We sell upgrade parts for 1:10 model cars from our own web shop. Club racers want quicker steering that fits the car they already own. We need a standard-size brushless digital steering servo, supplied with its horn.

Three faults fill our returns shelf: leads torn in a crash, water inside, and gears broken when a badly set transmitter drives the servo past its travel. The buyer must be able to change the lead at home without opening the servo, and must not be able to connect it the wrong way round. The servo has to survive running into the end of its travel.

The maker is a small precision gear and plastics shop, and assembly is by hand. A moulded hole there may land anywhere in a 0.13 mm circle.

| Need | Target or limit |
|---|---|
| Volume | 20,000 a year |
| Factory cost | 38 euros, for a shop price near 110 |
| Torque at 7.4 V | 1.4 N m at stall, 0.35 N m lasting |
| Speed at 7.4 V, unloaded | 0.08 s per 60° |
| Travel between limits | at least 120° |
| Free play at the horn | at most 1.5° |
| Supply | 4.8 to 7.4 V from the receiver; 30 W at stall |
| Receiver connector | three contacts, 2.54 mm pitch |
| Chassis opening | 41 × 20.5 mm |
| Mounting | four screws on 48 × 10 mm, in 4.5 mm rubber grommets |
| Room below / above the mounting face | 32 / 20 mm |
| Length over everything, lead exit included | 65 mm |
| Output | 23-tooth servo spline, 5.9 mm across, M3 screw |
| Steering rod radius | choice from 9 mm or less to 16 mm or more |
| Mass | at most 70 g |
| Surroundings | −10 to 50 °C, dust, spray from the wheels |

## Design

**What the output has to carry**

The longest rod radius is 18.5 mm, so stall puts 1,400 / 18.5 = 76 N on the rod. Lasting load is a quarter of that, 19 N. Stall and the end of travel size the gears, shaft and bearings. Lasting load sizes the cooling.

Peak output power is about 1.4 N m × 13 rad/s / 4 = 4.6 W, or 6.5 W at the motor if the gears pass 70%. A bought brushless motor, 16 mm across and 18 mm long, gives 10 mN m at stall and 26,000 rpm. That is 6.8 W by the same rule, so it is just enough.

**Two hundred to one in a 20 mm body**

The speed asked for is 125 rpm, which allows a ratio of up to 208 from 26,000 rpm. Stall torque needs at least 1.4 / (0.010 × 0.7) = 200. Three spur stages would have fewer parts. But a last wheel of module 0.5 inside a 20 mm body has room for about 33 teeth, which is 3:1 on an 11-tooth pinion. The other two stages would then need 8.2:1 each. Even at module 0.3, that means a 90-tooth wheel 27 mm across, so three stages lose.

Four stages fit: 53/11 × 48/12 × 35/10 × 33/11 = 202. Modules are 0.3, 0.3, 0.4 and 0.5, because tooth force grows from 6 N at the motor to 1,400 / 8.25 = 170 N at the output. The last three stages are case-hardened 16MnCr5. Peak flank pressure is estimated at 1,700 MPa, still to be tested. The first wheel takes only 6 N at its teeth and turns faster than the other wheels, so it is 7075 aluminium, for low inertia. It runs against a brass motor pinion.

**A wheel that stands over the motor pinion**

A separate pin for each gear would lengthen the body. The first and third gears therefore share one pin, 11 mm from the output, and the second runs on a pin 9 mm further on. That pin lies only 0.6 mm from the motor axis, directly above the motor pinion.

The gear deck bridges this with a hood. The motor pinion turns under it, the end pin stands on it, and the second wheel is a steel cup that turns round it with 0.2 mm to spare.

**Gear centres that a mould cannot hold**

The last two meshes have 0.045 mm of backlash, so their centres may close by 0.045 / (2 × tan 20°) = 0.06 mm. Two moulded holes could close by 0.13 mm and jam. Larger backlash would use up the free play allowed.

Machining cover and deck from solid would hold the centres, but not the cost. Both are moulded in PA6-GF30 with 0.15 mm of stock on the critical seats, which are then milled in one set-up to a 0.04 mm position. The cover locates on the deck's milled rim with 0.01 mm a side.

The three compound gears run on fixed 2 mm dowel pins. These are a dowel fit in brass bushes in the deck and a slip fit in the cover. Each steel pinion is pressed into its wheel by stub teeth, so torque passes through tooth flanks and nothing in the train is glued.

**An output shaft held at both ends**

Plain bushes would be cheaper, but they wear under side load and add play. The shaft runs in two ball bearings: 6 × 10 × 2.5 in the cover, and 5 × 11 × 3 inside the output gear, on a hollow post of the deck. Putting the lower one inside the gear saves height.

Their centres are 7.85 mm apart. At stall, with the rod in the outermost hole, the upper one sees at most (76 × 16.1 + 181 × 1.95) / 7.85 = 201 N, against a static rating of 220 N. The lower sees about 216 N, against 280 N.

Gear and shaft are one metal injection moulding. At 20,000 a year this saves turning a 17 mm gear down to a 6 mm shaft, and it forms the spline, stop dog and insert pocket. The teeth are hobbed and the bearing seats ground.

**Motor heat**

Stall draws 30 W. After two seconds the controller drops to a quarter of the current, which leaves 30 / 16 = 1.9 W. A nylon case would hold that heat in, and an aluminium case milled from solid costs too much. Only the centre section is aluminium: a 6063 extrusion sawn to 19 mm, with a cradle 0.1 mm clear of the motor.

**Knowing the angle, and stopping**

A magnetic sensor does not wear, but the cost aim favours a sealed 5 kilohm potentiometer under the deck. Its shaft rises through the post into an acetal insert in the output gear. Crush ribs in the insert grip the shaft's flats, so the feedback has no play there.

A dog on the output gear meets two blocks in the cover at ±90°. Stall gives 1,400 / 6 = 233 N on about 1.8 × 2 mm, or 65 MPa on the nylon. The rotor's momentum adds to this: 0.28 J at full speed, of which 0.2 J passes the gears. Even if the blocks give 0.5 mm, that is another 0.2 / 0.0005 = 400 N on average, and 633 N in all makes about 175 MPa, where moist nylon bears about 110. The controller must therefore end travel at ±75°, whatever the transmitter asks, and brake the motor ahead of it; neither is in the model below yet. At the motor's 10 mN m, braking takes 0.28 / 0.010 = 28 rad of the rotor, or 8° at the horn.

**A lead the buyer can change**

A soldered lead is cheaper, but a torn one means opening the case. The lead plugs into a pin header inside an acetal shroud. Two bevels admit the plug one way round only, and a barb holds it. The shroud is trapped in a notch of the aluminium case, so a pull on the lead loads the case rather than the solder joints. Eight of the plug's 12 mm lie inside the body, which keeps the length down.

**Keeping spray out**

Rings of 0.7 mm cord close to 0.5 mm at both case seams. Each case screw has its own O-ring. The shaft seal is squeezed 0.145 mm, or 18%, and tapers on the shaft open it gently as the cover goes on. Silicone beds the shroud, and the lead's boot closes over its mouth.

**Assembly by hand**

1. Press the bushes, bearings, wheels and insert in sub-groups.
2. Slide the first gear under the hood and push its pin through. Screw the motor and potentiometer under the deck.
3. Set the deck on the case. Solder the colour-coded wires with the board outside; their loops give the slack. Then fit board and base.
4. Grease the second gear, the output gear and the third gear, and drop them in.
5. Fit the cover and drive four M2 × 28 screws from below.
6. Plug in the lead, set neutral and fit the horn.

With the horn off, the same four screws open it for repair.

**Check against the brief**

- **Stall torque:** 10 mN m × 202 × 0.7 = 1.4 N m, with no margin. It depends on grease; to be tested.
- **Lasting torque:** 0.35 N m at 1.9 W of heat; temperature to be tested.
- **Speed:** 0.078 s per 60° on the motor's rating. Drag of the greased gears may use up that small margin; to be tested. If torque or speed falls short, a stronger motor must be found.
- **Travel:** met, 180° between stops, or 150° within the controller's limit, once programmed. That limit keeps the dog from striking the stops at full speed, which they would not bear; to be tested. If the car's steering ends first, the rotor's blow goes through the gear teeth instead; their strength against it must be worked out before release.
- **Free play:** the teeth give 0.5°. With pins and bearings the estimate is 1.2°; to be measured. The horn's spline is drawn with 0.04 mm of play, or 0.8° more, which only the clamping of its screw holds still. The hub must be broached closer.
- **Supply and connector:** met, 7.4 V × 4 A = 30 W, three contacts at 2.54 mm.
- **Opening:** with the lead unplugged, the shroud's flange makes the length 40.95 mm. The shroud can shift outward by the remaining 0.05 mm, which leaves nothing for the case's own tolerance. The flange must be made thinner, and the fit is then to be tested.
- **Mounting:** met with grommets, in four 4.5 mm slots on 48 × 10 mm. On a bare plate, the 1 mm cove under each lug rides on a sharp edge and lifts the lug 0.17 mm, so that edge must be broken.
- **Room below and above:** met, 28 and 17.5 mm.
- **Length:** met, 58 mm with the horn turned to the end of its travel, and 54.7 mm to the end of the lead's boot.
- **Spline and screw:** met, 23 teeth, 5.9 mm across, M3 thread.
- **Rod radii:** met in size, 7.5, 13 and 18.5 mm. Missed in strength at stall on the inner two. At 7.5 mm the rod pulls 187 N and alone puts 383 N on the upper bearing. With the tooth force, the lower one then sees up to (187 × 8.25 + 181 × 5.9) / 7.85 = 333 N, also above its rating. Before release, both bearings in the model below must give way to larger ones, with static ratings above 383 + 45 = 428 N in the cover and 333 N in the gear; the room for them has to be worked out. The wider one in the cover must pass between the stop blocks and would cut away the faces that the dog meets, so dog and blocks must be redrawn with it. Lasting load is safe in every hole.
- **Mass:** first estimated at 62 g, but the drawn volumes and listed weights come to about 69 g with horn and lead. That is too near the limit, so pieces must be lightened, the brass horn hub first; to be weighed.
- **Dust, spray and temperature:** to be tested.
- **Lead change and polarity:** met by the latch and keyed shroud, with 0.8 mm bevels against 0.1 mm of play.
- **Volume and cost:** not costed, which must be done before release. The extruded case, the potentiometer, and mouldings milled only where position matters serve the aim.

design.py (build123d, millimetres) builds the pieces and their assembly, and ends with product, the parts list, where each made piece names the folder of its shop programs. Its other words: bodies: what moves as one, the first standing still; joins: how the copies of a body hold; joints: a tree, each at 0 in the pose drawn; flexible: thin and springy; stops: copies that meet at the end of a range; couples: gears, screws, belts and cables; cables: drawn only; order: each copy with the way it comes from, and how far; show: about six seconds of the product at work; yearly: how many are made in a year; spec: the ratings, loads, sizes and flows of such a product; drives: what moves each axis; tools: tool points with their payload; tolerances: datums, sizes and fits that matter, by piece. Part 1 of 2:

FILE: design.py
"""Standard-size brushless digital servo for model cars, with double-arm horn and plug-in lead."""
from collections import namedtuple
from functools import cache
from math import acos, cos, degrees, pi, radians, sin, tan

from build123d import *


# ---- Case. Its pieces are drawn where they stand: z = 0 under the base, output and lead at +y.
WIDTH, LENGTH, CORNER_R = 20, 40, 1.5
DRAFT, SHOW_DRAFT, SHUT_DRAFT = 0.6, 2, 3.5
BASE_H, SEAM, CASE_H, CASE_BEVEL = 3.3, 0.5, 19, 0.8
CASE_Z = BASE_H + SEAM
DECK_Z = CASE_Z + CASE_H
COVER_Z = DECK_Z + SEAM
CASE_WALL, SEAL_INSET, SEAL_CORD, SEAL_CORNER_R = 1.1, 0.9, 0.7, 1.2
PILOT_PLAY, LIP_PLAY, LEAD_IN, INSIDE_R = 0.05, 0.15, 0.3, 0.4
REGISTER_PLAY, MILL_STOCK = 0.01, 0.15  # a side: cover on the deck's rim, and what the moulds leave on rim and gear seats
SCREW_X, SCREW_Y = 7.4, 17.4
SCREWS = [(sx * SCREW_X, sy * SCREW_Y) for sx in (-1, 1) for sy in (-1, 1)]
SCREW_D, SCREW_L, SCREW_HEAD_D, SCREW_HEAD_H, SCREW_SEAT_Z = 2, 28, 3.5, 1.3, 2.1  # JIS B 1111 M2 pan head
SCREW_CLEAR, SCREW_PILOT = 2.3, 1.7

# ---- Gear train: 53/11 x 48/12 x 35/10 x 33/11 = 202.4, with 0.5 degrees of backlash at the output
Gear = namedtuple("Gear", "module teeth shift pressure_angle backlash", defaults=(20, 0.02))
SHIFT = 0.4
MOTOR_PINION, FIRST_WHEEL = Gear(0.3, 11, SHIFT), Gear(0.3, 53, -SHIFT, backlash=0.07)
FIRST_PINION, SECOND_WHEEL = Gear(0.3, 12, SHIFT, backlash=0.03), Gear(0.3, 48, -SHIFT, backlash=0.03)
SECOND_PINION, THIRD_WHEEL = Gear(0.4, 10, SHIFT), Gear(0.4, 35, -SHIFT, backlash=0.025)
THIRD_PINION, OUTPUT_WHEEL = Gear(0.5, 11, SHIFT), Gear(0.5, 33, -SHIFT, backlash=0.025)
SPLINE = Gear(0.236, 23, 0, 30, 0)  # 23-tooth servo spline, 5.9 across


def pitch_r(gear):
    return gear.module * gear.teeth / 2


def tip_r(gear):
    return pitch_r(gear) + gear.module * (1 + gear.shift)


def root_r(gear):
    return tip_r(gear) - 2.25 * gear.module


OUTPUT_Y = 10
MIDDLE_Y = OUTPUT_Y - pitch_r(OUTPUT_WHEEL) - pitch_r(THIRD_PINION)
END_Y = MIDDLE_Y - pitch_r(THIRD_WHEEL) - pitch_r(SECOND_PINION)
MOTOR_Y = MIDDLE_Y - pitch_r(FIRST_WHEEL) - pitch_r(MOTOR_PINION)

# ---- Heights and sizes of the gears
DECK_T = 1.4
FLOOR_Z = DECK_Z + DECK_T
PIN_D, MIDDLE_PIN_L, END_PIN_L = 2, 14, 8  # the pins stand still, shut in between deck and cover, and the gears run on them
PINION_BORE, BORE_MOUTH, TOOTH_END, EDGE_BREAK = 2.03, 0.2, 0.2, 0.1
TOOTH_PRESS, SEAT_PRESS = 0.01, 0.012  # a wheel's hole is tight by so much on each flank of its pinion, and across the turned seat
ROOT_RELIEF = 0.25  # in modules: it stays clear of the root fillets
MOTOR_PINION_Z, MOTOR_PINION_L, MOTOR_PINION_BORE = 24, 1.6, 1.45
FIRST_Z, FIRST_FACE, FIRST_SEAT_D, FIRST_PINION_L = 24.4, 1, 3.8, 3.1
SECOND_Z, SECOND_FACE, SECOND_SEAT_D, SECOND_PINION_L = 25.9, 1.2, 4.3, 4
CUP_D, CUP_BORE, CUP_DEPTH, CUP_TOP = 10.2, 8.6, 3.8, 1.5
THIRD_Z = FIRST_Z + FIRST_PINION_L
THIRD_FACE, THIRD_SEAT_D, THIRD_PINION_L = 2, 5.9, 6.1
SEAT_PROUD = 0.1  # a pinion's end stands out of its wheel and takes the thrust
OUTPUT_Z, SKIRT_D, SKIRT_H, OUTPUT_FACE = 25.9, 13, 1.3, 4
OUTPUT_HEAD_H = SKIRT_H + OUTPUT_FACE
LOWER_BEARING, UPPER_BEARING = (5, 11, 3), (6, 10, 2.5)  # 685 and MR106, open: bore, outside, width
UPPER_BEARING_Z, END_PLAY, RING_WALL = 34, 0.2, 0.45
LOWER_SEAT_D, UPPER_SEAT_D = LOWER_BEARING[1] - 0.01, UPPER_BEARING[1] - 0.04  # the outer rings are pressed in
POST_D, SHAFT_D, SHOULDER_D = LOWER_BEARING[0] - 0.02, UPPER_BEARING[0] - 0.01, 7  # the inner rings slide on
RELIEF_D, RELIEF_H = 9.8, 0.3
INSERT_D, INSERT_FLATS, INSERT_H, INSERT_PRESS, INSERT_FLOOR = 4.8, 3.8, 2, 0.06, 5.8
INSERT_RIB_R, INSERT_RIB_H, INSERT_RIB_PITCH, INSERT_GRIP = 0.2, 0.12, 1.8, 0.02  # crush ribs in its slot, which closes further as the insert is pressed in
CORE_D, CORE_H = 2.4, 7
STOP_R, STOP_L, STOP_W, STOP_H = 6, 2.4, 2.4, 2.4  # the dog on the output gear
STOP_Z, STOP_INNER_X, STOP_BACK, STOP_CORE_X, STOP_CORE_W = 31.6, 4.3, 4.6, 6.4, 1.2
Bush = namedtuple("Bush", "d bore")
DECK_BUSH, COVER_BUSH = Bush(3.8, PIN_D), Bush(3.4, 2.03)  # the pins have a dowel fit, H7/m6, below and slip in above
BUSH_H, BUSH_PRESS, BUSH_WALL = 2, 0.035, 0.85
UPPER_BUSH_Z = UPPER_BEARING_Z - SEAT_PROUD
MIDDLE_BUSH_Z = FIRST_Z - BUSH_H
END_BUSH_Z = SECOND_Z + CUP_DEPTH - SEAT_PROUD - BUSH_H
PIN_ROOM = 0.3  # above the pins, which stand on the deck
MIDDLE_PIN_Z, END_PIN_Z = (UPPER_BUSH_Z + BUSH_H - PIN_ROOM - length for length in (MIDDLE_PIN_L, END_PIN_L))
DECK_SEATS, COVER_SEATS = [(MIDDLE_Y, MIDDLE_BUSH_Z), (END_Y, END_BUSH_Z)], [(MIDDLE_Y, UPPER_BUSH_Z), (END_Y, UPPER_BUSH_Z)]

# ---- Gear cover
LUG_Z, LUG_T, OVER_LUGS, LUG_CORNER_R, COVE_R, COVE_H = 28, 2.5, 53, 1, 1, 1.6
MOUNT_X, MOUNT_Y, MOUNT_D, MOUNT_SLOT = 10, 48, 4.5, 3.2  # standard servo mounting pattern
LUG_TOP = LUG_Z + LUG_T
STEP_Z, STEP_INSET, STEP_CORNER_R = 31.8, 0.25, 0.6
SHELF_Z, HUMP_Z, HUMP_W, HUMP_END = 33, 36.8, 18.3, -19.1
NOSE_FOOT, NOSE_TOP, BARREL_R, BARREL_BLEND, EDGE_R = -14.6, -12.4, 9.9, 3, 0.3
RIB_T, RIB_TOE, RIB_TOP = 1.2, 26.3, 32.8
RINGS, RING_DEPTH, RINGS_W, STRIP_W = (9.3, 11.7, 14.2), 0.4, 17, 5
BOSS_R, BOSS_FOOT_R, BOSS_FOOT, BOSS_Z, BOSS_DISH_R, BOSS_DISH = 6.9, 7.6, 37.1, 38.3, 5.6, 0.25
LABEL_W, LABEL_FROM, LABEL_TO, LABEL_CLIP, LABEL_T = 16.6, -11.8, -2.5, 1.5, 0.1
COVER_WALL, LOW_CEILING, CEILING = 1.1, 30.7, 35.5
BARREL_ROOM_R, HUMP_ROOM_W, HUMP_ROOM_END, CORNER_BOSS_R = 8.75, 16.1, -15.5, 1.8
WALL_R, ROOM_CORNER_R, NOSE_BACK_R, ROOT_R = 0.6, 0.8, 1, 0.3  # between walls, in plan, behind the foot of the nose, and at the roots of bosses
SHAFT_SEAL_CORD, SHAFT_SEAL_D, SHAFT_SEAL_H, SHAFT_HOLE = 0.8, 7.3, 0.95, 6.3
SEAL_LEAD_ANGLE, SEAL_LEAD_L, SEAL_LEAD_R = 20, 0.8, 0.5  # lead-in for the shaft seal to ISO 3601-2, at the ends of spline and journal

# ---- Horn
HORN_ANGLE, STOP_ANGLE = 25, 90  # from neutral, where the horn lies square across the case
HORN_Z, HORN_L, HORN_W, HORN_T = 42, 43, 12, 3
HORN_HOLE_D, HORN_HOLE_FIRST, HORN_HOLE_PITCH, HORN_HOLES = 1.4, 7.5, 5.5, 3
HUB_D, HUB_H, HUB_RING_D, HUB_RECESS_D, HUB_RECESS_H = 10, 3.6, 7.4, 5.8, 1.5
HUB_KNURL_D, HUB_KNURL_H, SPLINE_L, SPLINE_PLAY = 8.6, 2, 3.5, 0.02
CHIP_GROOVE_D, CHIP_GROOVE_W = 6.6, 0.8  # the broach runs out into it
HUB_Z = HORN_Z - HUB_H
HORN_SCREW_D, HORN_SCREW_L, HORN_SCREW_CLEAR, HORN_TAP_L, HORN_DRILL_L = 3, 6, 3.2, 6.2, 7.2
HORN_SCREW_HEAD = (5.5, 2)  # JIS B 1111 M3 pan head
SHAFT_TOP = HUB_Z + SPLINE_L + CHIP_GROOVE_W

# ---- Centre case, deck and base inside
CRADLE_D, CRADLE_GAP, BAY_Y, LOBE, PORT_SLOT = 16.2, 12.4, -4.2, 3.6, 1.3
LIP_T, LIP_H, SPRUE_D = 0.8, 1, 1.8
NOTCH_W, NOTCH_H = 10, 4.9
HOOD_R, HOOD_ROOM_D, HOOD_CEILING, HOOD_Z, WHEEL_ROOM = 3.6, 4.8, SECOND_Z, 27, 8.35
POST_FOOT_D, POST_SHOULDER_D, POST_SHOULDER_H, POST_BORE = 7, 5.9, 0.4, 3.3
GUSSET_T, GUSSET_R, GUSSET_TOE_H, HOOD_RIB_R, HOOD_RIB_H = 1.1, 8.3, 0.8, 7.5, 1.2
BASE_FLOOR, BASE_WALL, BASE_BEVEL, BASE_RELIEF, BASE_RELIEF_H = 1.2, 2, 0.8, 4, 0.5
LEDGE_R, BASE_BOSS_R, SCREW_SEAL_CORD, SCREW_SEAL_D, SCREW_SEAL_H = 2.8, 2, 0.5, 2.8, 0.6

# ---- Motor, potentiometer and board
MOTOR_D, MOTOR_L, MOTOR_NOSE_D, MOTOR_NOSE_L, MOTOR_SHAFT_D, MOTOR_PILOT_H = 16, 18, 14, 2.6, 1.5, 1
MOTOR_SCREW_X, MOTOR_SCREW_D, MOTOR_SCREW_L, MOTOR_SCREW_SINK, MOTOR_TAP_L = 5.5, 1.6, 3, 0.3, 2.5
POT_D, POT_H, POT_SHAFT_D, POT_TONGUE, POT_PEG_D, POT_PEG_R, POT_RIM_H = 12, 5, 3, 1.2, 1.2, 4.8, 1.5
POT_RIB_R, POT_RIBS, POT_CRUSH, POT_SLOT_L = 0.4, 3, 0.04, 1.6
POT_TAG_PITCH, POT_TAG_Y, POT_TAG_H = 2.5, 3.5, 1.5
RETAINER_X, RETAINER_Y, RETAINER_W, RETAINER_T, RETAINER_TONGUE, RETAINER_BOSS_D = 6.1, 4.2, 4.4, 0.3, 5, 4.2
TONGUE_ROOT, TONGUE_BEND_R, TONGUE_L, TONGUE_ANGLE, TONGUE_FREE = 2.8, 1.5, 3.3, 10, 6  # FREE: degrees that it is bent further than it sits
RETAINER_BOSS_H = POT_H + 0.6
RETAINER_SCREW_D, RETAINER_SCREW_L = 2, 5
BOARD_Z, BOARD_T, BOARD_W, BOARD_L, BOARD_CORNER = 2.7, 0.8, 15.8, 35.8, 2.15
BOARD_TOP = BOARD_Z + BOARD_T
PAD_D, PAD_T = 11, 1.8
PHASE_PADS = [(x, 0.3) for x in (-4.2, 0, 4.2)]
HALL_PADS = [(x, 4.6) for x in (-3, -1.5, 0, 1.5, 3)]
POT_PADS = [(-6.3, y) for y in (10.4, 11.9, 13.4)]
PHASE_HOLE, WIRE_HOLE, SOCKET_HOLE = 0.8, 0.5, 1

# ---- Lead: three contacts at 2.54 pitch on 0.64 square pins, as on every receiver
PITCH, POST, WIRE_D = 2.54, 0.64, 1.4
PLUG_L, PLUG_W, PLUG_T, PLUG_KEY, CONTACT, CONTACT_L, CONTACT_GRIP = 12, 7.9, 2.6, 0.8, 1.6, 8, 0.02
WINDOW_Y, WINDOW_L, WINDOW_W = 3.3, 2, 1.4
SOCKET_Y, SOCKET_REACH, POST_L, PLUG_ROOM, BOOT_L, BOOT_SQUEEZE = 8, 3.7, 6, 0.3, 7.3, 0.1
HEADER_FACE = SOCKET_Y + SOCKET_REACH
PLUG_Y, PLUG_Z = HEADER_FACE + PLUG_ROOM, CASE_Z + NOTCH_H / 2
SHROUD_BACK, SHROUD_PLAY, HEADER_PLAY, FLANGE_T, FLANGE = 8.6, 0.1, 0.04, 0.9, 0.8
LATCH_ROOT, LATCH_W, LATCH_GAP, BARB_W, BARB_H, BARB_LAND = 10.2, 4, 1, 1.2, 0.45, 0.2
BARB_IN, BARB_OUT = 30, 50  # slopes on which the plug goes in and comes out
SHROUD_FRONT = LENGTH / 2 + SHROUD_PLAY / 2 + FLANGE_T
FREE_PLUG_AT, FREE_PLUG_ANGLE = (-30.5, 89.5), 24

UP = (Align.CENTER, Align.CENTER, Align.MIN)
DOWN = (Align.CENTER, Align.CENTER, Align.MAX)
BELOW = (0, 0, -1)


def level(z):
    return Plane.XY.offset(z)


def polar(r, angle):
    return r * cos(radians(angle)), r * sin(radians(angle))


def outline(inset, corner_r):
    """The plan of the case, drawn in by inset."""
    with BuildSketch() as plan:
        RectangleRounded(WIDTH - 2 * inset, LENGTH - 2 * inset, corner_r)
    return plan.sketch


def at_level(sketch, z):
    return Pos(0, 0, z) * sketch


def drafted(plan, z, height, angle=DRAFT):
    """plan, extruded up or down from the level z, its walls leaning in by angle."""
    solids = []
    for face in plan.faces():
        with BuildPart() as prism:
            extrude(at_level(face, z), height, dir=(0, 0, 1))
            draft(prism.faces().filter_by(lambda f: abs(f.normal_at().Z) < 0.01), level(z), angle if height > 0 else -angle)
        solids += prism.solids()
    return solids


def half_tooth(gear, r):
    """Half the angle that a tooth covers at radius r; flanks are radial under the base circle."""
    alpha = radians(gear.pressure_angle)
    base = pitch_r(gear) * cos(alpha)
    thickness = gear.module * (pi / 2 + 2 * gear.shift * tan(alpha)) - gear.backlash
    roll = acos(base / max(r, base))
    return degrees(thickness / (2 * pitch_r(gear)) + tan(alpha) - alpha - tan(roll) + roll)


@cache
def teeth(gear, grow=0, relief=0):
    """Involute outline with a tooth on +X, grown all round by grow, and at its roots by relief more."""
    top, root, step = tip_r(gear) + grow, root_r(gear) + grow + relief, 360 / gear.teeth
    base = pitch_r(gear) * cos(radians(gear.pressure_angle))
    foot = base if base > root + 0.05 else root

    def flank(r, side, turn=0):
        return polar(r, turn + side * (half_tooth(gear, r) + degrees(grow / r)))

    with BuildLine() as tooth:
        for side in (-1, 1):
            if foot > root:
                Line(flank(root, side), flank(foot, side))
            ThreePointArc(*(flank(r, side) for r in (foot, (foot + top) / 2, top)))
        ThreePointArc(flank(top, -1), (top, 0), flank(top, 1))
        ThreePointArc(flank(root, 1), polar(root, step / 2), flank(root, -1, step))
    plan = Face(Wire([edge.rotate(Axis.Z, k * step) for k in range(gear.teeth) for edge in tooth.edges()]))
    return plan if plan.normal_at().Z > 0 else -plan


def seat(pinion, seat_d):
    """The toothed hole of a wheel. It centres on the tips of the stub teeth and drives by their flanks; the pinion's bore closes by 0.006 at most."""
    with BuildSketch() as plan:
        add(teeth(pinion, -TOOTH_PRESS, TOOTH_PRESS + ROOT_RELIEF * pinion.module))
        Circle((seat_d - SEAT_PRESS) / 2, mode=Mode.INTERSECT)
    return plan.sketch


def lips():
    """Two lips that guide deck and base into the bay of the centre case."""
    start, end = BAY_Y + LIP_PLAY, LENGTH / 2 - CASE_WALL - LOBE - LIP_PLAY
    with BuildSketch() as plan:
        with Locations((0, (start + end) / 2)), GridLocations(WIDTH - 2 * (CASE_WALL + LIP_PLAY) - LIP_T, 0, 2, 1):
            Rectangle(LIP_T, end - start)
    return plan.sketch


def corner_posts(r):
    """A round post at each case screw, run out into the corner behind it."""
    with BuildSketch() as plan:
        for x, y in SCREWS:
            with Locations((x + (WIDTH / 4 - r) * x / SCREW_X, y + (WIDTH / 4 - r) * y / SCREW_Y)):
                RectangleRounded(WIDTH / 2, WIDTH / 2, r)
    return plan.sketch


def label_plan(margin=0):
    with BuildSketch() as plan:
        with Locations((0, (LABEL_FROM + LABEL_TO) / 2)):
            Rectangle(LABEL_W + 2 * margin, LABEL_TO - LABEL_FROM + 2 * margin)
        chamfer(plan.vertices().group_by(Axis.Y)[-1], LABEL_CLIP)
        fillet(plan.vertices(), 0.5)
    return plan.sketch


# ---------------------------------------------------------------- case
@cache
def cover_skin():
    """The gear cover before it is hollowed."""
    with BuildPart() as cutter:
        with BuildSketch(Plane.YZ) as nose:
            Polygon((-LENGTH, SHELF_Z), (NOSE_FOOT, SHELF_Z), (NOSE_TOP, HUMP_Z), (NOSE_TOP, BOSS_Z), (-LENGTH, BOSS_Z), align=None)
            fillet(nose.vertices().group_by(Axis.Y)[0].sort_by(Axis.X)[-1], WALL_R)
        extrude(amount=WIDTH, both=True)
    with BuildPart() as hump:
        with BuildSketch(level(LUG_TOP)):
            with Locations((0, (HUMP_END + OUTPUT_Y) / 2)):
                RectangleRounded(HUMP_W, OUTPUT_Y - HUMP_END, STEP_CORNER_R)
        extrude(amount=HUMP_Z - LUG_TOP, taper=SHOW_DRAFT / 2)
        with BuildSketch(level(LUG_TOP)):
            with Locations((0, OUTPUT_Y)):
                Circle(BARREL_R)
        extrude(amount=HUMP_Z - LUG_TOP, taper=SHOW_DRAFT)
        fillet([e for e in hump.edges() if e.bounding_box().size.Z > 1 and 0 < e.center().Y < OUTPUT_Y - 1], BARREL_BLEND)
        add(cutter.part, mode=Mode.SUBTRACT)
        fillet([e for e in hump.edges() if e.bounding_box().min.Z > SHELF_Z - 0.01 and not (abs(e.center().Y - NOSE_FOOT) < WALL_R and abs(e.center().X) < 1)], EDGE_R)
    with BuildPart() as grooves:
        with BuildSketch(Plane.XZ.offset(-OUTPUT_Y)):
            floor, wall = HUMP_Z - RING_DEPTH, 0.15
            for inner, outer in zip(RINGS, RINGS[1:]):
                Polygon((inner + 2 * wall, HUMP_Z + 0.05), (outer - wall, floor), (outer + wall, HUMP_Z + RING_DEPTH), align=None)
        revolve(axis=Axis((0, OUTPUT_Y, 0), (0, 0, 1)))
        # the outer rings stop at a rim along each side
        with BuildSketch(level(floor)):
            Rectangle(RINGS_W, LENGTH)
        extrude(amount=2 * RING_DEPTH, taper=-SHOW_DRAFT, mode=Mode.INTERSECT)
        with BuildSketch(Plane.XZ.offset(-OUTPUT_Y)):
            Polygon((BOSS_FOOT_R, BOSS_FOOT), (BOSS_FOOT_R + wall, HUMP_Z - 0.05), (RINGS[0] - wall, floor), (RINGS[0] + wall, HUMP_Z + RING_DEPTH), (BOSS_FOOT_R, HUMP_Z + RING_DEPTH), align=None)
        revolve(axis=Axis((0, OUTPUT_Y, 0), (0, 0, 1)))
        with Locations((0, OUTPUT_Y - WIDTH / 2, HUMP_Z)):
            Box(STRIP_W, WIDTH, 2, mode=Mode.SUBTRACT)
        with Locations((0, LABEL_TO + 0.5 - WIDTH / 2, HUMP_Z)):
            Box(LENGTH, WIDTH, 2, mode=Mode.SUBTRACT)
    with BuildPart() as skin:
        # lugs, with a cove under each
        with BuildSketch(mode=Mode.PRIVATE) as lugs:
            RectangleRounded(WIDTH, OVER_LUGS, LUG_CORNER_R)
        add(drafted(lugs.sketch, LUG_Z, -COVE_H))
        with BuildSketch(Plane.YZ):
            with Locations((0, LUG_Z - WIDTH / 2)), GridLocations(LENGTH + WIDTH + 0.1, 0, 2, 1):
                RectangleRounded(WIDTH, WIDTH, COVE_R)
        extrude(amount=WIDTH, both=True, mode=Mode.SUBTRACT)
        add(drafted(lugs.sketch, LUG_Z, LUG_T))
        # skirt, step and hump
        add(drafted(outline(0, CORNER_R), LUG_Z, COVER_Z - LUG_Z))
        extrude(at_level(outline(STEP_INSET, STEP_CORNER_R), LUG_TOP), STEP_Z - LUG_TOP, taper=SHOW_DRAFT)
        fillet(skin.edges().group_by(Axis.Z)[-1], EDGE_R)
        add(hump.part)
        # bearing boss on its foot, and the rings round it
        with BuildSketch(Plane.XZ.offset(-OUTPUT_Y)) as boss:
            Polygon((0, CEILING), (RINGS[0] - 1, CEILING), (RINGS[0] - 1, HUMP_Z), (BOSS_FOOT_R, BOSS_FOOT), (BOSS_R + 0.1, BOSS_FOOT), (BOSS_R, BOSS_Z), (BOSS_DISH_R, BOSS_Z),
                    (BOSS_DISH_R - BOSS_DISH, BOSS_Z - BOSS_DISH), (0, BOSS_Z - BOSS_DISH), align=None)
            fillet(boss.vertices().group_by(Axis.Y)[-1].sort_by(Axis.X)[-1], EDGE_R)
        revolve(axis=Axis((0, OUTPUT_Y, 0), (0, 0, 1)))
        add(grooves.part, mode=Mode.SUBTRACT)
        extrude(at_level(label_plan(0.1), HUMP_Z - LABEL_T), 1, mode=Mode.SUBTRACT)
        # a rib on each lug
        with BuildSketch(Plane.YZ):
            Polygon((-RIB_TOE, LUG_TOP), (HUMP_END + 0.5, LUG_TOP), (HUMP_END + 0.5, RIB_TOP), (HUMP_END, RIB_TOP), align=None)
            mirror(about=Plane.YZ)
        extrude(amount=RIB_T / 2, both=True)
    return skin.part


def mounting_slots():
    with BuildSketch() as plan:
        with GridLocations(MOUNT_X, MOUNT_Y, 2, 2):
            Circle(MOUNT_D / 2)
        with GridLocations(MOUNT_X, MOUNT_Y + MOUNT_D, 2, 2):
            Rectangle(MOUNT_SLOT, MOUNT_D)
    return plan.sketch


def stops():
    """Two cored blocks between bearing boss and wall, which the dog meets flat"""
    front = STOP_W / 2 - 0.02
    with BuildSketch() as plan:
        with Locations((STOP_INNER_X, OUTPUT_Y - front)):
            Rectangle(WIDTH / 2, STOP_BACK - front, align=(Align.MIN, Align.MAX))
        with Locations((STOP_CORE_X, OUTPUT_Y - STOP_BACK + COVER_WALL)):
            RectangleRounded(WIDTH / 2, STOP_CORE_W, INSIDE_R, align=(Align.MIN, Align.MIN), mode=Mode.SUBTRACT)
        with Locations((0, OUTPUT_Y)):
            Circle(UPPER_BEARING[1] / 2 + PILOT_PLAY, mode=Mode.SUBTRACT)
        mirror(about=Plane.YZ)
    return plan.sketch


def bare_room():
    """The inside of the cover's walls, rounded wherever two of them meet"""
    with BuildPart() as hump:
        with BuildSketch(level(FLOOR_Z)):
            with Locations((0, (HUMP_ROOM_END + OUTPUT_Y) / 2)):
                RectangleRounded(HUMP_ROOM_W, OUTPUT_Y - HUMP_ROOM_END, ROOM_CORNER_R)
        extrude(amount=CEILING - FLOOR_Z, taper=DRAFT)
        with BuildSketch(Plane.YZ) as nose:
            slope = (NOSE_TOP - NOSE_FOOT) / (HUMP_Z - SHELF_Z)
            foot = NOSE_FOOT + COVER_WALL - slope * COVER_WALL
            Polygon((-LENGTH, SHELF_Z - COVER_WALL), (foot, SHELF_Z - COVER_WALL), (NOSE_TOP + COVER_WALL, HUMP_Z), (-LENGTH, HUMP_Z), align=None)
            fillet(nose.vertices().group_by(Axis.Y)[0].sort_by(Axis.X)[-1], NOSE_BACK_R)
        extrude(amount=WIDTH, both=True, mode=Mode.SUBTRACT)
        fillet(hump.edges().group_by(Axis.Z)[-1].sort_by(Axis.Y)[0], ROOM_CORNER_R)
        fillet([e for e in hump.edges() if e.bounding_box().min.Z > LOW_CEILING and abs(e.center().X) > 1], WALL_R)
    with BuildPart() as barrel:
        with BuildSketch(level(FLOOR_Z)):
            with Locations((0, OUTPUT_Y)):
                Circle(BARREL_ROOM_R)
        extrude(amount=CEILING - FLOOR_Z, taper=DRAFT)
        fillet(barrel.edges().group_by(Axis.Z)[-1], WALL_R)
    with BuildPart() as room:
        with BuildSketch(mode=Mode.PRIVATE) as low:
            Rectangle(WIDTH - 2 * COVER_WALL, LENGTH - 2 * COVER_WALL)
            add(corner_posts(CORNER_BOSS_R), mode=Mode.SUBTRACT)
            fillet(low.vertices().filter_by(lambda v: abs(v.X) > SCREW_X + 1 or abs(v.Y) > SCREW_Y + 1), ROOM_CORNER_R)
        add(drafted(low.sketch, FLOOR_Z, LOW_CEILING - FLOOR_Z))
        fillet(room.edges().group_by(Axis.Z)[-1], WALL_R)
        add([hump.part, barrel.part])
    return room.part


@cache
def cover_room(stock=0):
    """The gear room, with bearing seat, bush pockets, stops and screw holes"""
    with BuildPart() as room:
        add(bare_room())
        # rebate that pilots on the deck
        rebate = outline(SEAL_INSET - REGISTER_PLAY + stock, SEAL_CORNER_R - stock)
        extrude(at_level(rebate, COVER_Z), FLOOR_Z - COVER_Z)
        # bosses, and the spine between them
        with BuildSketch(level(UPPER_BEARING_Z)):
            with Locations((0, OUTPUT_Y)):
                Circle(UPPER_BEARING[1] / 2 + COVER_WALL)
            with Locations((0, MIDDLE_Y), (0, END_Y)):
                Circle(COVER_BUSH.d / 2 + BUSH_WALL)
        extrude(amount=CEILING - UPPER_BEARING_Z, mode=Mode.SUBTRACT)
        with Locations((0, (OUTPUT_Y + END_Y) / 2, CEILING)):
            Box(LIP_T, OUTPUT_Y - END_Y, 1.2, align=DOWN, mode=Mode.SUBTRACT)
        ceiling = room.edges().group_by(Axis.Z)[-1]
        fillet(ceiling.filter_by(lambda e: e.center().Y > END_Y and all(abs(v.X) < HUMP_ROOM_W / 2 - 1 for v in e.vertices())), ROOT_R)
        # bearing seat, seal room and shaft hole
        with BuildSketch(Plane.XZ.offset(-OUTPUT_Y)):
            r, top = UPPER_SEAT_D / 2, UPPER_BEARING_Z + UPPER_BEARING[2]
            Polygon((0, UPPER_BEARING_Z), (r + LEAD_IN, UPPER_BEARING_Z), (r - stock, UPPER_BEARING_Z + LEAD_IN + stock), (r - stock, top), (SHAFT_SEAL_D / 2 + 0.2, top),
                    (SHAFT_SEAL_D / 2, top + 0.2), (SHAFT_SEAL_D / 2, top + SHAFT_SEAL_H), (SHAFT_HOLE / 2, top + SHAFT_SEAL_H),
                    (SHAFT_HOLE / 2, BOSS_Z - BOSS_DISH), (0, BOSS_Z - BOSS_DISH), align=None)
        revolve(axis=Axis((0, OUTPUT_Y, 0), (0, 0, 1)))
        add(drafted(stops(), CEILING, STOP_Z - CEILING), mode=Mode.SUBTRACT)
        # round the teeth of the output gear the barrel is cut straight, true to the bearing seat
        with Locations((0, OUTPUT_Y, FLOOR_Z)):
            Cylinder(BARREL_ROOM_R - stock, STOP_Z - FLOOR_Z, align=UP)
        # bush seats and screw holes
        with Locations(*[(0, y, z) for y, z in COVER_SEATS]):
            Cylinder((COVER_BUSH.d - BUSH_PRESS) / 2 - stock, BUSH_H, align=UP)
        with BuildSketch(level(FLOOR_Z)):
            with Locations(*SCREWS):
                Circle(SCREW_PILOT / 2 + 0.03)
        extrude(amount=LOW_CEILING - FLOOR_Z, taper=DRAFT)
    return room.part


@cache
def make_gear_cover(stock=0):
    """With stock: as it leaves the mould."""
    with BuildPart() as cover:
        add(cover_skin())
        extrude(at_level(mounting_slots(), LUG_Z), LUG_T, mode=Mode.SUBTRACT)
        add(cover_room(stock), mode=Mode.SUBTRACT)
    return cover.part


def make_label():
    with BuildPart() as label:
        extrude(label_plan(), LABEL_T)
    return label.part


def case_section(cradle_d=CRADLE_D):
    """Section of the extrusion: motor cradle, bay and four open screw ports"""
    bay_end = LENGTH / 2 - CASE_WALL
    with BuildSketch() as void:
        with Locations((0, (BAY_Y + bay_end) / 2)):
            Rectangle(WIDTH - 2 * CASE_WALL, bay_end - BAY_Y)
        with Locations((0, bay_end)), GridLocations(WIDTH - 2 * CASE_WALL, 0, 2, 1):
            RectangleRounded(2 * LOBE, 2 * LOBE, LOBE / 2, mode=Mode.SUBTRACT)
        with Locations((0, BAY_Y)):
            Rectangle(CRADLE_GAP, 2 * LOBE)
        fillet(void.vertices().filter_by(lambda v: v.Y > BAY_Y - 1 and (abs(v.X) > WIDTH / 2 - CASE_WALL - 0.01 or abs(v.X) < CRADLE_GAP / 2 + 0.01 and not 0 < v.Y < bay_end - 0.01)), 0.4)
        with Locations((0, MOTOR_Y)):
            Circle(cradle_d / 2)
        for x, y in SCREWS:
            with Locations((x, y)):
                Circle(SCREW_CLEAR / 2)
            with Locations(Pos(x, y) * Rot(0, 0, Vector(1, 0).get_signed_angle(Vector(-x, -y * SCREW_X / SCREW_Y), Vector(0, 0, 1)))):
                Rectangle(LOBE, PORT_SLOT, align=(Align.MIN, Align.CENTER))
    with BuildSketch() as section:
        Rectangle(WIDTH, LENGTH)
        chamfer(section.vertices(), CASE_BEVEL)
        add(void.sketch, mode=Mode.SUBTRACT)
    return section.sketch


def make_centre_case():
    with BuildPart() as case:
        extrude(at_level(case_section(), CASE_Z), CASE_H)
        with Locations((0, LENGTH / 2, CASE_Z)):
            Box(NOTCH_W, 2 * CASE_WALL, NOTCH_H, align=UP, mode=Mode.SUBTRACT)  # notch for the lead's socket
    return case.part


def base_screw_holes():
    """Counterbore, seal room and clearance hole at each corner"""
    with BuildPart() as holes:
        with Locations(*SCREWS):
            Cylinder(SCREW_HEAD_D / 2 + 0.1, SCREW_SEAT_Z, align=UP)
            Cylinder(SCREW_SEAL_D / 2, SCREW_SEAT_Z + SCREW_SEAL_H, align=UP)
            Cylinder(SCREW_CLEAR / 2 - 0.05, CASE_Z, align=UP)
    return holes.part


@cache
def make_base():
    with BuildPart() as base:
        add(drafted(outline(0, CORNER_R), BASE_H, -BASE_H))
        chamfer(base.edges().group_by(Axis.Z)[0], BASE_BEVEL)
        with GridLocations(WIDTH, LENGTH, 2, 2):
            Box(2 * BASE_RELIEF, 2 * BASE_RELIEF, BASE_RELIEF_H, align=UP, mode=Mode.SUBTRACT)
        # step for the seal ring, and lips
        extrude(at_level(outline(SEAL_INSET, SEAL_CORNER_R), BASE_H), SEAM)
        extrude(at_level(lips(), CASE_Z), LIP_H)
        chamfer(base.faces().sort_by(Axis.Z)[-2:].edges().filter_by(lambda e: abs(e.center().X) > WIDTH / 2 - CASE_WALL - LIP_PLAY - 0.05), LEAD_IN)
        # room for the board, with a ledge at each corner
        for r, bottom, top in ((LEDGE_R, BASE_FLOOR, BOARD_Z), (BASE_BOSS_R, BOARD_Z, CASE_Z)):
            with BuildSketch(level(bottom)):
                Rectangle(WIDTH - 2 * BASE_WALL, LENGTH - 2 * BASE_WALL)
                add(corner_posts(r), mode=Mode.SUBTRACT)
            extrude(amount=top - bottom, mode=Mode.SUBTRACT)
        fillet(base.edges().filter_by_position(Axis.Z, BASE_FLOOR, BASE_FLOOR), INSIDE_R)
        with Locations((0, 0, CASE_Z)):
            Box(WIDTH - 2 * BASE_WALL, LENGTH, LIP_H, align=UP, mode=Mode.SUBTRACT)
        add(base_screw_holes(), mode=Mode.SUBTRACT)
    return base.part


def hood():
    with BuildPart() as solid:
        with BuildSketch(level(DECK_Z)):
            with Locations((0, MOTOR_Y)):
                Circle(HOOD_R + DECK_T * tan(radians(SHUT_DRAFT)))
        extrude(amount=HOOD_Z - DECK_Z, taper=SHUT_DRAFT)
    return solid.part


def hood_room():
    """Room for the motor pinion, open to the first wheel and downward."""
    with BuildPart() as room:
        with Locations((0, MIDDLE_Y, DECK_Z)):
            Box(WIDTH, 2 * WHEEL_ROOM, HOOD_CEILING - DECK_Z, align=UP)
        add(hood(), mode=Mode.INTERSECT)
        with Locations((0, MOTOR_Y, DECK_Z)):
            Cylinder(HOOD_ROOM_D / 2, HOOD_CEILING - DECK_Z, align=UP)
    return room.part


def post_bore():
    with BuildPart() as bore:
        with BuildSketch(level(DECK_Z)):
            with Locations((0, OUTPUT_Y)):
                Circle(POST_BORE / 2)
        extrude(amount=OUTPUT_Z + LOWER_BEARING[2] - DECK_Z, taper=DRAFT)
    return bore.part


@cache
def make_gear_deck(stock=0):
    """With stock: as it leaves the mould."""
    with BuildPart() as deck:
        # post of the lower bearing, flat toward the first wheel
        with BuildSketch(Plane.XZ.offset(-OUTPUT_Y)):
            r, top, shoulder = POST_D / 2, OUTPUT_Z + LOWER_BEARING[2], OUTPUT_Z - POST_SHOULDER_H
            Polygon((0, FLOOR_Z), (POST_FOOT_D / 2 + 0.1, FLOOR_Z), (POST_FOOT_D / 2, shoulder), (POST_SHOULDER_D / 2, shoulder), (POST_SHOULDER_D / 2, OUTPUT_Z), (r + stock, OUTPUT_Z),
                    (r + stock, top - LEAD_IN - stock), (r - LEAD_IN, top), (0, top), align=None)
        revolve(axis=Axis((0, OUTPUT_Y, 0), (0, 0, 1)))
        with Locations((0, MIDDLE_Y, FLOOR_Z)):
            Box(WIDTH, 2 * WHEEL_ROOM, OUTPUT_Z - FLOOR_Z, align=UP, mode=Mode.SUBTRACT)
        with BuildPart(mode=Mode.PRIVATE) as gusset:
            with BuildSketch(Plane.XZ):
                Polygon((r, FLOOR_Z), (GUSSET_R, FLOOR_Z), (GUSSET_R, FLOOR_Z + GUSSET_TOE_H), (POST_FOOT_D / 2 + LEAD_IN, shoulder), (r, shoulder), align=None)
            extrude(amount=GUSSET_T / 2, both=True)
        with Locations((0, OUTPUT_Y)), PolarLocations(0, 4, angular_range=180, endpoint=True):
            add(gusset.part)
        # plate, whose rim is the register of the cover
        extrude(at_level(outline(SEAL_INSET - stock, SEAL_CORNER_R + stock), DECK_Z), DECK_T)
        chamfer(deck.faces().filter_by(Plane.XY).filter_by_position(Axis.Z, FLOOR_Z, FLOOR_Z)[0].outer_wire().edges(), LEAD_IN + stock)
        # hood over the motor pinion, which carries the end pin
        add(hood())
        with Locations((0, END_Y, HOOD_Z)):
            Cylinder(DECK_BUSH.d / 2 + BUSH_WALL, END_BUSH_Z + BUSH_H - 0.2 - HOOD_Z, align=UP)
        with Locations((0, MOTOR_Y, FLOOR_Z)), PolarLocations(0, 4, start_angle=210, angular_range=120, endpoint=True):
            Box(HOOD_RIB_R, GUSSET_T, HOOD_RIB_H, align=(Align.MIN, Align.CENTER, Align.MIN))
        add(hood_room(), mode=Mode.SUBTRACT)
        # underside: lips, boss of the middle pin, rim and screw bosses of the potentiometer
        extrude(at_level(lips(), DECK_Z), -LIP_H)
        chamfer(deck.faces().sort_by(Axis.Z)[:2].edges().filter_by(lambda e: abs(e.center().X) > WIDTH / 2 - CASE_WALL - LIP_PLAY - 0.05), LEAD_IN)
        with Locations((0, MIDDLE_Y, DECK_Z)):
            Cylinder(DECK_BUSH.d / 2 + BUSH_WALL, DECK_Z - MIDDLE_PIN_Z + BASE_FLOOR, align=DOWN)
            Cone(SPRUE_D / 2, SPRUE_D / 2 + 0.2, RETAINER_BOSS_H, align=DOWN)  # stub of the sprue
        with Locations((0, MOTOR_Y, DECK_Z)):
            Cylinder(MOTOR_NOSE_D / 2 + LIP_PLAY, MOTOR_NOSE_L, align=DOWN, mode=Mode.SUBTRACT)
        with BuildSketch(level(DECK_Z)):
            with Locations((0, OUTPUT_Y)):
                Circle(POT_D / 2 + PILOT_PLAY + LIP_T)
                Circle(POT_D / 2 + PILOT_PLAY, mode=Mode.SUBTRACT)
                with PolarLocations(POT_D / 2 - POT_CRUSH + POT_RIB_R, POT_RIBS, start_angle=-90):
                    Circle(POT_RIB_R)  # crush ribs
        extrude(amount=-POT_RIM_H)
        with BuildSketch(mode=Mode.PRIVATE) as bosses:
            with Locations((-RETAINER_X, RETAINER_Y), (RETAINER_X, RETAINER_Y)):
                Circle(RETAINER_BOSS_D / 2)
        add(drafted(bosses.sketch, DECK_Z, -RETAINER_BOSS_H))
        # holes
        with BuildSketch(level(DECK_Z - RETAINER_BOSS_H)):
            with Locations((-RETAINER_X, RETAINER_Y), (RETAINER_X, RETAINER_Y)):
                Circle(SCREW_PILOT / 2)
        extrude(amount=RETAINER_BOSS_H, taper=DRAFT, mode=Mode.SUBTRACT)
        add(post_bore(), mode=Mode.SUBTRACT)
        with Locations(*[(0, y, z) for y, z in DECK_SEATS]):
            Cylinder((DECK_BUSH.d - BUSH_PRESS) / 2 - stock, BUSH_H, align=UP, mode=Mode.SUBTRACT)
        with Locations((0, MIDDLE_Y, MIDDLE_PIN_Z)):
            Cylinder(SCREW_CLEAR / 2, BUSH_H, align=UP, mode=Mode.SUBTRACT)
        with BuildSketch(level(DECK_Z)):  # its flanks grip the potentiometer's peg
            with Locations((0, OUTPUT_Y + POT_PEG_R)):
                SlotOverall(POT_SLOT_L, POT_PEG_D - 2 * POT_CRUSH, rotation=90)
        extrude(amount=DECK_T, mode=Mode.SUBTRACT)
        with Locations((-MOTOR_SCREW_X, MOTOR_Y, FLOOR_Z), (MOTOR_SCREW_X, MOTOR_Y, FLOOR_Z)):
            CounterBoreHole(MOTOR_SCREW_D / 2 + 0.15, MOTOR_SCREW_D + 0.1, MOTOR_SCREW_SINK, DECK_T)
        with Locations(*[(x, y, DECK_Z) for x, y in SCREWS]):
            Cylinder(SCREW_CLEAR / 2 - 0.05, DECK_T, align=UP, mode=Mode.SUBTRACT)
    return deck.part


def pin_bush(size):
    with BuildPart() as bush:
        Cylinder(size.d / 2, BUSH_H, align=UP)
        Hole(size.bore / 2)
        chamfer(bush.edges().filter_by(GeomType.CIRCLE).sort_by(SortBy.RADIUS)[2:], LEAD_IN)
        chamfer(bush.edges().filter_by(GeomType.CIRCLE).sort_by(SortBy.RADIUS)[:2], EDGE_BREAK)
    return bush.part


def make_deck_bush():
    return pin_bush(DECK_BUSH)


def make_cover_bush():
    return pin_bush(COVER_BUSH)


ROOF_Z = PLUG_Z + PLUG_T / 2 + SHROUD_PLAY
BARB_FOOT = PLUG_Y + WINDOW_Y - SHROUD_PLAY / tan(radians(BARB_OUT))
BARB_CREST = BARB_FOOT + BARB_H / tan(radians(BARB_OUT)) + BARB_LAND
LATCH_TIP = BARB_CREST + BARB_H / tan(radians(BARB_IN))


def plug_section(play=0):
    """The plug seen from its end. Its two bevels are the polarity key."""
    with BuildSketch() as plan:
        Rectangle(PLUG_W + 2 * play, PLUG_T + 2 * play)
        chamfer(plan.vertices().group_by(Axis.Y)[0], PLUG_KEY + 2 * play * tan(radians(22.5)))
    return plan.sketch


def across_plug(y, play):
    return Plane.XZ.offset(-y) * Pos(0, PLUG_Z) * plug_section(play)


def plug_way():
    """The keyed passage of the shroud, with its lead-in."""
    throat = SHROUD_FRONT - LEAD_IN
    taper = (throat - HEADER_FACE) * tan(radians(DRAFT))
    with BuildPart() as way:
        loft([across_plug(HEADER_FACE, SHROUD_PLAY - taper / 2), across_plug(throat, SHROUD_PLAY + taper / 2), across_plug(SHROUD_FRONT, SHROUD_PLAY + LEAD_IN)], ruled=True)
    return way.part


def header_pocket():
    """Open to the board: the pocket of the header, and a slot under the barb."""
    with BuildPart() as pocket:
        with BuildSketch(level(BOARD_TOP)):
            half = 1.5 * PITCH + HEADER_PLAY
            Polygon((0, SHROUD_BACK), (half + LEAD_IN, SHROUD_BACK), (half, SHROUD_BACK + LEAD_IN), (half, HEADER_FACE),
                    (BARB_W / 2, HEADER_FACE), (BARB_W / 2, BARB_CREST), (0, BARB_CREST), align=None)
            mirror(about=Plane.YZ)
        extrude(amount=ROOF_Z - BOARD_TOP)
    return pocket.part


@cache
def make_socket_shroud():
    """It keys and catches the plug, takes its forces into the wall of the case, and holds the board down on its ledges."""
    width, top, wall = NOTCH_W - 2 * SHROUD_PLAY, CASE_Z + NOTCH_H - SHROUD_PLAY, LENGTH / 2 - CASE_WALL - SHROUD_PLAY / 2
    heel, ahead = LENGTH / 2 - BASE_WALL - SHROUD_PLAY, (Align.CENTER, Align.MIN, Align.CENTER)
    with BuildPart() as shroud:
        # body, with a lip behind the wall and a heel on the board
        with BuildSketch(Plane.YZ):
            Polygon((SHROUD_BACK, BOARD_TOP), (heel, BOARD_TOP), (heel, CASE_Z), (SHROUD_FRONT, CASE_Z), (SHROUD_FRONT, top), (wall, top), (wall, top + FLANGE - LEAD_IN),
                    (wall - LEAD_IN, top + FLANGE), (wall - FLANGE_T, top + FLANGE), (wall - FLANGE_T, top), (SHROUD_BACK, top), align=None)
        extrude(amount=width / 2, both=True)
        with Locations((0, SHROUD_FRONT - FLANGE_T, PLUG_Z)):
            Box(width + 2 * FLANGE, FLANGE_T, NOTCH_H + FLANGE, align=ahead)
        add(plug_way(), mode=Mode.SUBTRACT)
        add(header_pocket(), mode=Mode.SUBTRACT)
        # latch: a tongue of the roof, whose barb drops into the middle window of the plug
        with BuildSketch(level(PLUG_Z)):
            with Locations((0, LATCH_ROOT)):
                RectangleRounded(LATCH_W + 2 * LATCH_GAP, LATCH_TIP - LATCH_ROOT + LATCH_GAP, INSIDE_R, align=ahead[:2])
                Rectangle(LATCH_W, LATCH_TIP - LATCH_ROOT, align=ahead[:2], mode=Mode.SUBTRACT)
        extrude(amount=top - PLUG_Z, mode=Mode.SUBTRACT)
        with BuildSketch(Plane.YZ):
            Polygon((BARB_FOOT, ROOF_Z), (BARB_CREST - BARB_LAND, ROOF_Z - BARB_H), (BARB_CREST, ROOF_Z - BARB_H), (LATCH_TIP, ROOF_Z), (LATCH_TIP, top), (BARB_FOOT, top), align=None)
        extrude(amount=BARB_W / 2, both=True)
    return shroud.part


def make_board_pad():
    with BuildPart() as pad:
        Cylinder(PAD_D / 2, PAD_T, align=UP)
    return pad.part


def retainer_bar():
    with BuildSketch() as plan:
        SlotCenterToCenter(2 * RETAINER_X, RETAINER_W)
        Rectangle(RETAINER_TONGUE, TONGUE_ROOT, align=(Align.CENTER, Align.MIN))
        fillet(plan.vertices().filter_by(lambda v: abs(v.X) < RETAINER_TONGUE and 0 < v.Y < TONGUE_ROOT - 0.01), 0.5)
    return plan.sketch


def tongue_plan(length):
    with BuildSketch() as plan:
        Rectangle(RETAINER_TONGUE, length, align=(Align.CENTER, Align.MIN))
        fillet(plan.vertices().group_by(Axis.Y)[-1], 1)
    return plan.sketch


def make_retainer():
    """A leaf spring, drawn about the middle between its screws; the tongue presses the potentiometer against the deck."""
    bend = Axis((0, TONGUE_ROOT, RETAINER_T + TONGUE_BEND_R), (1, 0, 0))
    with BuildPart() as retainer:
        extrude(retainer_bar(), RETAINER_T)
        with GridLocations(2 * RETAINER_X, 0, 2, 1):
            Hole(SCREW_CLEAR / 2)
        revolve(retainer.faces().sort_by(Axis.Y)[-1], bend, TONGUE_ANGLE)
        extrude((Pos(0, TONGUE_ROOT) * tongue_plan(TONGUE_L)).rotate(bend, TONGUE_ANGLE), RETAINER_T)
    return retainer.part


def board_plan():
    with BuildSketch() as plan:
        Rectangle(BOARD_W, BOARD_L)
        add(corner_posts(BOARD_CORNER), mode=Mode.SUBTRACT)
    return plan.sketch


def make_board():
    with BuildPart() as board:
        extrude(board_plan(), BOARD_T)
        for pads, d in ((PHASE_PADS, PHASE_HOLE), (HALL_PADS + POT_PADS, WIRE_HOLE), ([(k * PITCH, SOCKET_Y) for k in (-1, 0, 1)], SOCKET_HOLE)):
            with Locations(*pads):
                Hole(d / 2)
    return board.part


# ---------------------------------------------------------------- gears
def make_motor_pinion():
    with BuildPart() as pinion:
        Cylinder(tip_r(MOTOR_PINION), MOTOR_PINION_L, align=UP)
        chamfer(pinion.edges().sort_by(Axis.Z)[-1], TOOTH_END)
        extrude(teeth(MOTOR_PINION), MOTOR_PINION_L, mode=Mode.INTERSECT)
        Hole(MOTOR_PINION_BORE / 2)
    return pinion.part


def stub_cone(gear, seat_d):
    """Length of the cone that leads the stub teeth into their wheel, from just inside its hole."""
    return seat_d / 2 - root_r(gear) - ROOT_RELIEF * gear.module + EDGE_BREAK / 2


def stepped_pinion(gear, length, seat_d, seat_l):
    """A pinion whose teeth are turned down to stubs from z = 0 to seat_l, where its wheel sits. Their far ends are chamfered to slide into mesh."""
    bore, cone = PINION_BORE / 2, stub_cone(gear, seat_d)
    with BuildPart() as pinion:
        with BuildSketch(Plane.XZ):
            Polygon((bore + BORE_MOUTH, 0), (seat_d / 2 - cone, 0), (seat_d / 2, cone), (seat_d / 2, seat_l), (tip_r(gear), seat_l), (tip_r(gear), length - TOOTH_END),
                    (tip_r(gear) - TOOTH_END, length), (bore + BORE_MOUTH, length), (bore, length - BORE_MOUTH), (bore, BORE_MOUTH), align=None)
        revolve(axis=Axis.Z)
        extrude(teeth(gear), length, mode=Mode.INTERSECT)
    return pinion.part


def make_first_pinion():
    return stepped_pinion(FIRST_PINION, FIRST_PINION_L, FIRST_SEAT_D, FIRST_FACE + SEAT_PROUD)


def make_second_pinion():
    return stepped_pinion(SECOND_PINION, SECOND_PINION_L + SEAT_PROUD, SECOND_SEAT_D, CUP_TOP + SEAT_PROUD)


def make_third_pinion():
    return stepped_pinion(THIRD_PINION, THIRD_PINION_L + SEAT_PROUD, THIRD_SEAT_D, THIRD_FACE + SEAT_PROUD)


def make_first_wheel():
    with BuildPart() as wheel:
        extrude(teeth(FIRST_WHEEL), FIRST_FACE)
        extrude(seat(FIRST_PINION, FIRST_SEAT_D), FIRST_FACE, mode=Mode.SUBTRACT)
    return wheel.part


def make_second_wheel():
    with BuildPart() as wheel:
        Cylinder(CUP_D / 2, CUP_DEPTH + CUP_TOP, align=UP)
        chamfer(wheel.edges().sort_by(Axis.Z)[-1], LEAD_IN)
        extrude(teeth(SECOND_WHEEL), SECOND_FACE)
        Cylinder(CUP_BORE / 2, CUP_DEPTH, align=UP, mode=Mode.SUBTRACT)
        extrude(at_level(seat(SECOND_PINION, SECOND_SEAT_D), CUP_DEPTH), CUP_TOP, mode=Mode.SUBTRACT)
    return wheel.part


def make_third_wheel():
    with BuildPart() as wheel:
        extrude(teeth(THIRD_WHEEL), THIRD_FACE)
        extrude(seat(THIRD_PINION, THIRD_SEAT_D), THIRD_FACE, mode=Mode.SUBTRACT)
    return wheel.part


SHOULDER_H = UPPER_BEARING_Z - END_PLAY - OUTPUT_Z
SPLINE_FROM, SHAFT_H = HUB_Z - OUTPUT_Z, SHAFT_TOP - OUTPUT_Z
JOURNAL_H, SEAL_LEAD_END_R = SPLINE_FROM - SEAL_LEAD_L, SHAFT_D / 2 - SEAL_LEAD_L * tan(radians(SEAL_LEAD_ANGLE))


def tapered_shaft(top):
    """A shaft that ends at top in a blended cone, which starts well inside the squeezed seal and opens it gently."""
    with BuildPart() as shaft:
        with BuildSketch(Plane.XZ) as half:
            Polygon((0, 0), (SHAFT_D / 2, 0), (SHAFT_D / 2, top - SEAL_LEAD_L), (SEAL_LEAD_END_R, top), (0, top), align=None)
            fillet(half.vertices().group_by(Axis.Y)[1], SEAL_LEAD_R)
        revolve(axis=Axis.Z)
    return shaft.part

def spline():
    """The shaft's end, with a lead-in for seal and horn. Its teeth run out into the cone of the journal, so the seal meets no step."""
    with BuildPart() as end:
        add(tapered_shaft(SHAFT_H))
        extrude(at_level(teeth(SPLINE), JOURNAL_H), SHAFT_H - JOURNAL_H, mode=Mode.INTERSECT)
    return end.part


def insert_plan(press=0):
    """Two flats key the drive insert to the gear."""
    with BuildSketch() as plan:
        Circle((INSERT_D + press) / 2)
        Rectangle(2 * INSERT_D, INSERT_FLATS + press, mode=Mode.INTERSECT)
    return plan.sketch


def stop_dog():
    with BuildPart() as dog:
        with BuildSketch(level(OUTPUT_HEAD_H)):
            with Locations((0, STOP_R)):
                RectangleRounded(STOP_W, STOP_L, EDGE_R)
        extrude(amount=STOP_H)
    return dog.part


def make_output_gear():
    with BuildPart() as gear:
        Cylinder(SKIRT_D / 2, SKIRT_H, align=UP)
        extrude(at_level(teeth(OUTPUT_WHEEL), SKIRT_H), OUTPUT_FACE)
        add(stop_dog())
        Cylinder(SHOULDER_D / 2, SHOULDER_H, align=UP)
        add(tapered_shaft(SPLINE_FROM))
        add(spline())
        # seats of the lower bearing and of the drive insert
        with BuildSketch(Plane.XZ):
            r, h = LOWER_SEAT_D / 2, LOWER_BEARING[2]
            Polygon((0, 0), (r + LEAD_IN, 0), (r, LEAD_IN), (r, h), (RELIEF_D / 2, h), (RELIEF_D / 2, h + RELIEF_H), (0, h + RELIEF_H), align=None)
        revolve(axis=Axis.Z, mode=Mode.SUBTRACT)
        extrude(insert_plan(), INSERT_FLOOR, mode=Mode.SUBTRACT)
        Cylinder(CORE_D / 2, CORE_H, align=UP, mode=Mode.SUBTRACT)  # cored for even walls
        with Locations((0, 0, SHAFT_H)):
            Hole(HORN_SCREW_D / 2, HORN_TAP_L)
            Hole(1.25, HORN_DRILL_L)
    return gear.part


def insert_slot():
    """Four crush ribs grip the flats of the potentiometer's shaft: the feedback has no play, and the gear goes on without pushing the potentiometer off its seat."""
    gap = POT_TONGUE - INSERT_GRIP
    with BuildSketch() as plan:
        Circle(POT_SHAFT_D / 2 + 0.1)
        Rectangle(INSERT_D, gap + 2 * INSERT_RIB_H, mode=Mode.INTERSECT)
        with GridLocations(INSERT_RIB_PITCH, gap + 2 * INSERT_RIB_R, 2, 2):
            Circle(INSERT_RIB_R, mode=Mode.SUBTRACT)
    return plan.sketch


def make_drive_insert():
    with BuildPart() as insert:
        extrude(insert_plan(INSERT_PRESS), INSERT_H)
        chamfer(insert.edges().group_by(Axis.Z)[-1], LEAD_IN)
        extrude(insert_slot(), INSERT_H, mode=Mode.SUBTRACT)
    return insert.part


# ---------------------------------------------------------------- horn
HUB_L = HUB_H + HORN_T


def make_horn_hub():  # a diamond knurl, drawn smooth, holds the arm
    with BuildPart() as hub:
        with BuildSketch(Plane.XZ):
            knurl_top, floor = HUB_H + HUB_KNURL_H, HUB_L - HUB_RECESS_H
            Polygon((HORN_SCREW_CLEAR / 2, 0), (HUB_D / 2 - LEAD_IN, 0), (HUB_D / 2, LEAD_IN), (HUB_D / 2, HUB_H), (HUB_KNURL_D / 2, HUB_H), (HUB_KNURL_D / 2, knurl_top),
                    (HUB_RING_D / 2, knurl_top), (HUB_RING_D / 2, HUB_L), (HUB_RECESS_D / 2, HUB_L), (HUB_RECESS_D / 2, floor), (HORN_SCREW_CLEAR / 2, floor), align=None)
        revolve(axis=Axis.Z)
        extrude(teeth(SPLINE, SPLINE_PLAY), SPLINE_L, mode=Mode.SUBTRACT)  # 23-tooth servo spline
        with Locations((0, 0, SPLINE_L)):
            Cylinder(CHIP_GROOVE_D / 2, CHIP_GROOVE_W, align=UP, mode=Mode.SUBTRACT)
        Cone(tip_r(SPLINE) + 0.1, root_r(SPLINE), tip_r(SPLINE) + 0.1 - root_r(SPLINE), align=UP, mode=Mode.SUBTRACT)
    return hub.part


def make_horn_arm():
    with BuildPart() as arm:
        with BuildSketch():
            SlotOverall(HORN_L, HORN_W)
        extrude(amount=HORN_T, taper=DRAFT)
        fillet(arm.edges().group_by(Axis.Z)[-1], EDGE_R)
        with Locations(*[(side * (HORN_HOLE_FIRST + k * HORN_HOLE_PITCH), 0) for side in (-1, 1) for k in range(HORN_HOLES)]):
            Hole(HORN_HOLE_D / 2)
        Hole(HUB_RING_D / 2)
        Cylinder(HUB_KNURL_D / 2, HUB_KNURL_H, align=UP, mode=Mode.SUBTRACT)
    return arm.part


# ---------------------------------------------------------------- bought parts
def make_screw(d, length, head_d, head_h, point=0.12):
    """Pan head screw with a cross recess."""
    with BuildPart() as screw:
        with BuildSketch(Plane.XZ):
            with BuildLine():
                tip = d * (0.38 if point < 0.5 else 0.1)
                Polyline((0.28 * head_d, head_h), (0, head_h), (0, -length), (tip, -length), (d / 2, point * d - length), (d / 2, 0), (head_d / 2, 0), (head_d / 2, 0.45 * head_h))
                RadiusArc((head_d / 2, 0.45 * head_h), (0.28 * head_d, head_h), -0.4 * head_d)
            make_face()
        revolve(axis=Axis.Z)
        with BuildSketch(Plane.XZ):
            Polygon((-0.27 * head_d, head_h), (-0.1 * head_d, 0.3 * head_h), (0.1 * head_d, 0.3 * head_h), (0.27 * head_d, head_h), align=None)
        wing = extrude(amount=0.06 * head_d, both=True, mode=Mode.SUBTRACT)
        add(wing.rotate(Axis.Z, 90), mode=Mode.SUBTRACT)
    return screw.part


def make_pin(length):
    with BuildPart() as pin:
        Cylinder(PIN_D / 2, length, align=UP)
        chamfer(pin.edges().filter_by(GeomType.CIRCLE), 0.2)
    return pin.part


def make_ring(bore, outside, width):
    with BuildPart() as ring:
        Cylinder(outside / 2, width, align=UP)
        Hole(bore / 2)
    return ring.part


def make_inner_ring(bore, outside, width):
    return make_ring(bore, bore + 2 * RING_WALL, width)


def make_outer_ring(bore, outside, width):
    """Outer ring, with balls and cage as one plain ring"""
    with BuildPart() as ring:
        add(make_ring(outside - 2 * RING_WALL, outside, width))
        with Locations((0, 0, 0.15)):
            add(make_ring(bore + 2 * RING_WALL + 0.06, outside, width - 0.3))
    return ring.part


def make_o_ring(bore, cord):
    with BuildPart() as ring:
        Torus((bore + cord) / 2, cord / 2)
    return ring.part


def make_case_seal():
    with BuildPart() as seal:
        path = outline(SEAL_INSET - SEAL_CORD / 2, SEAL_CORNER_R + SEAL_CORD / 2).wire()
        with BuildSketch(Plane(path @ 0, z_dir=path % 0)):
            Circle(SEAL_CORD / 2)
        sweep(path=path)
    return seal.part


ROTOR_D, ROTOR_FROM, ROTOR_L = 10, 3.3, 12.5
PHASE_EXIT_Z, HALL_EXIT_Z = 7.2, 8.8


def make_motor_stator():
    """Can with winding, Hall sensors and bearings; z = 0 on its mounting face."""
    with BuildPart() as stator:
        Cylinder(MOTOR_NOSE_D / 2, MOTOR_NOSE_L, align=DOWN)
        with Locations((0, 0, -MOTOR_NOSE_L)):
            Cylinder(MOTOR_D / 2, MOTOR_L - MOTOR_NOSE_L, align=DOWN)
        Cylinder(HOOD_ROOM_D / 2 - 0.02, MOTOR_PILOT_H, align=UP)
        chamfer(stator.edges().filter_by(GeomType.CIRCLE).filter_by(lambda e: e.radius == MOTOR_D / 2 or e.center().Z > 0.5), LEAD_IN)
        with Locations((0, 0, -ROTOR_FROM + 0.3)):
            Cylinder(ROTOR_D / 2 + 0.3, ROTOR_L + 0.6, align=DOWN, mode=Mode.SUBTRACT)
        Hole(MOTOR_SHAFT_D / 2 + 0.02)
        with GridLocations(2 * MOTOR_SCREW_X, 0, 2, 1):
            Cylinder(MOTOR_SCREW_D / 2, MOTOR_TAP_L, align=DOWN, mode=Mode.SUBTRACT)
    return stator.part
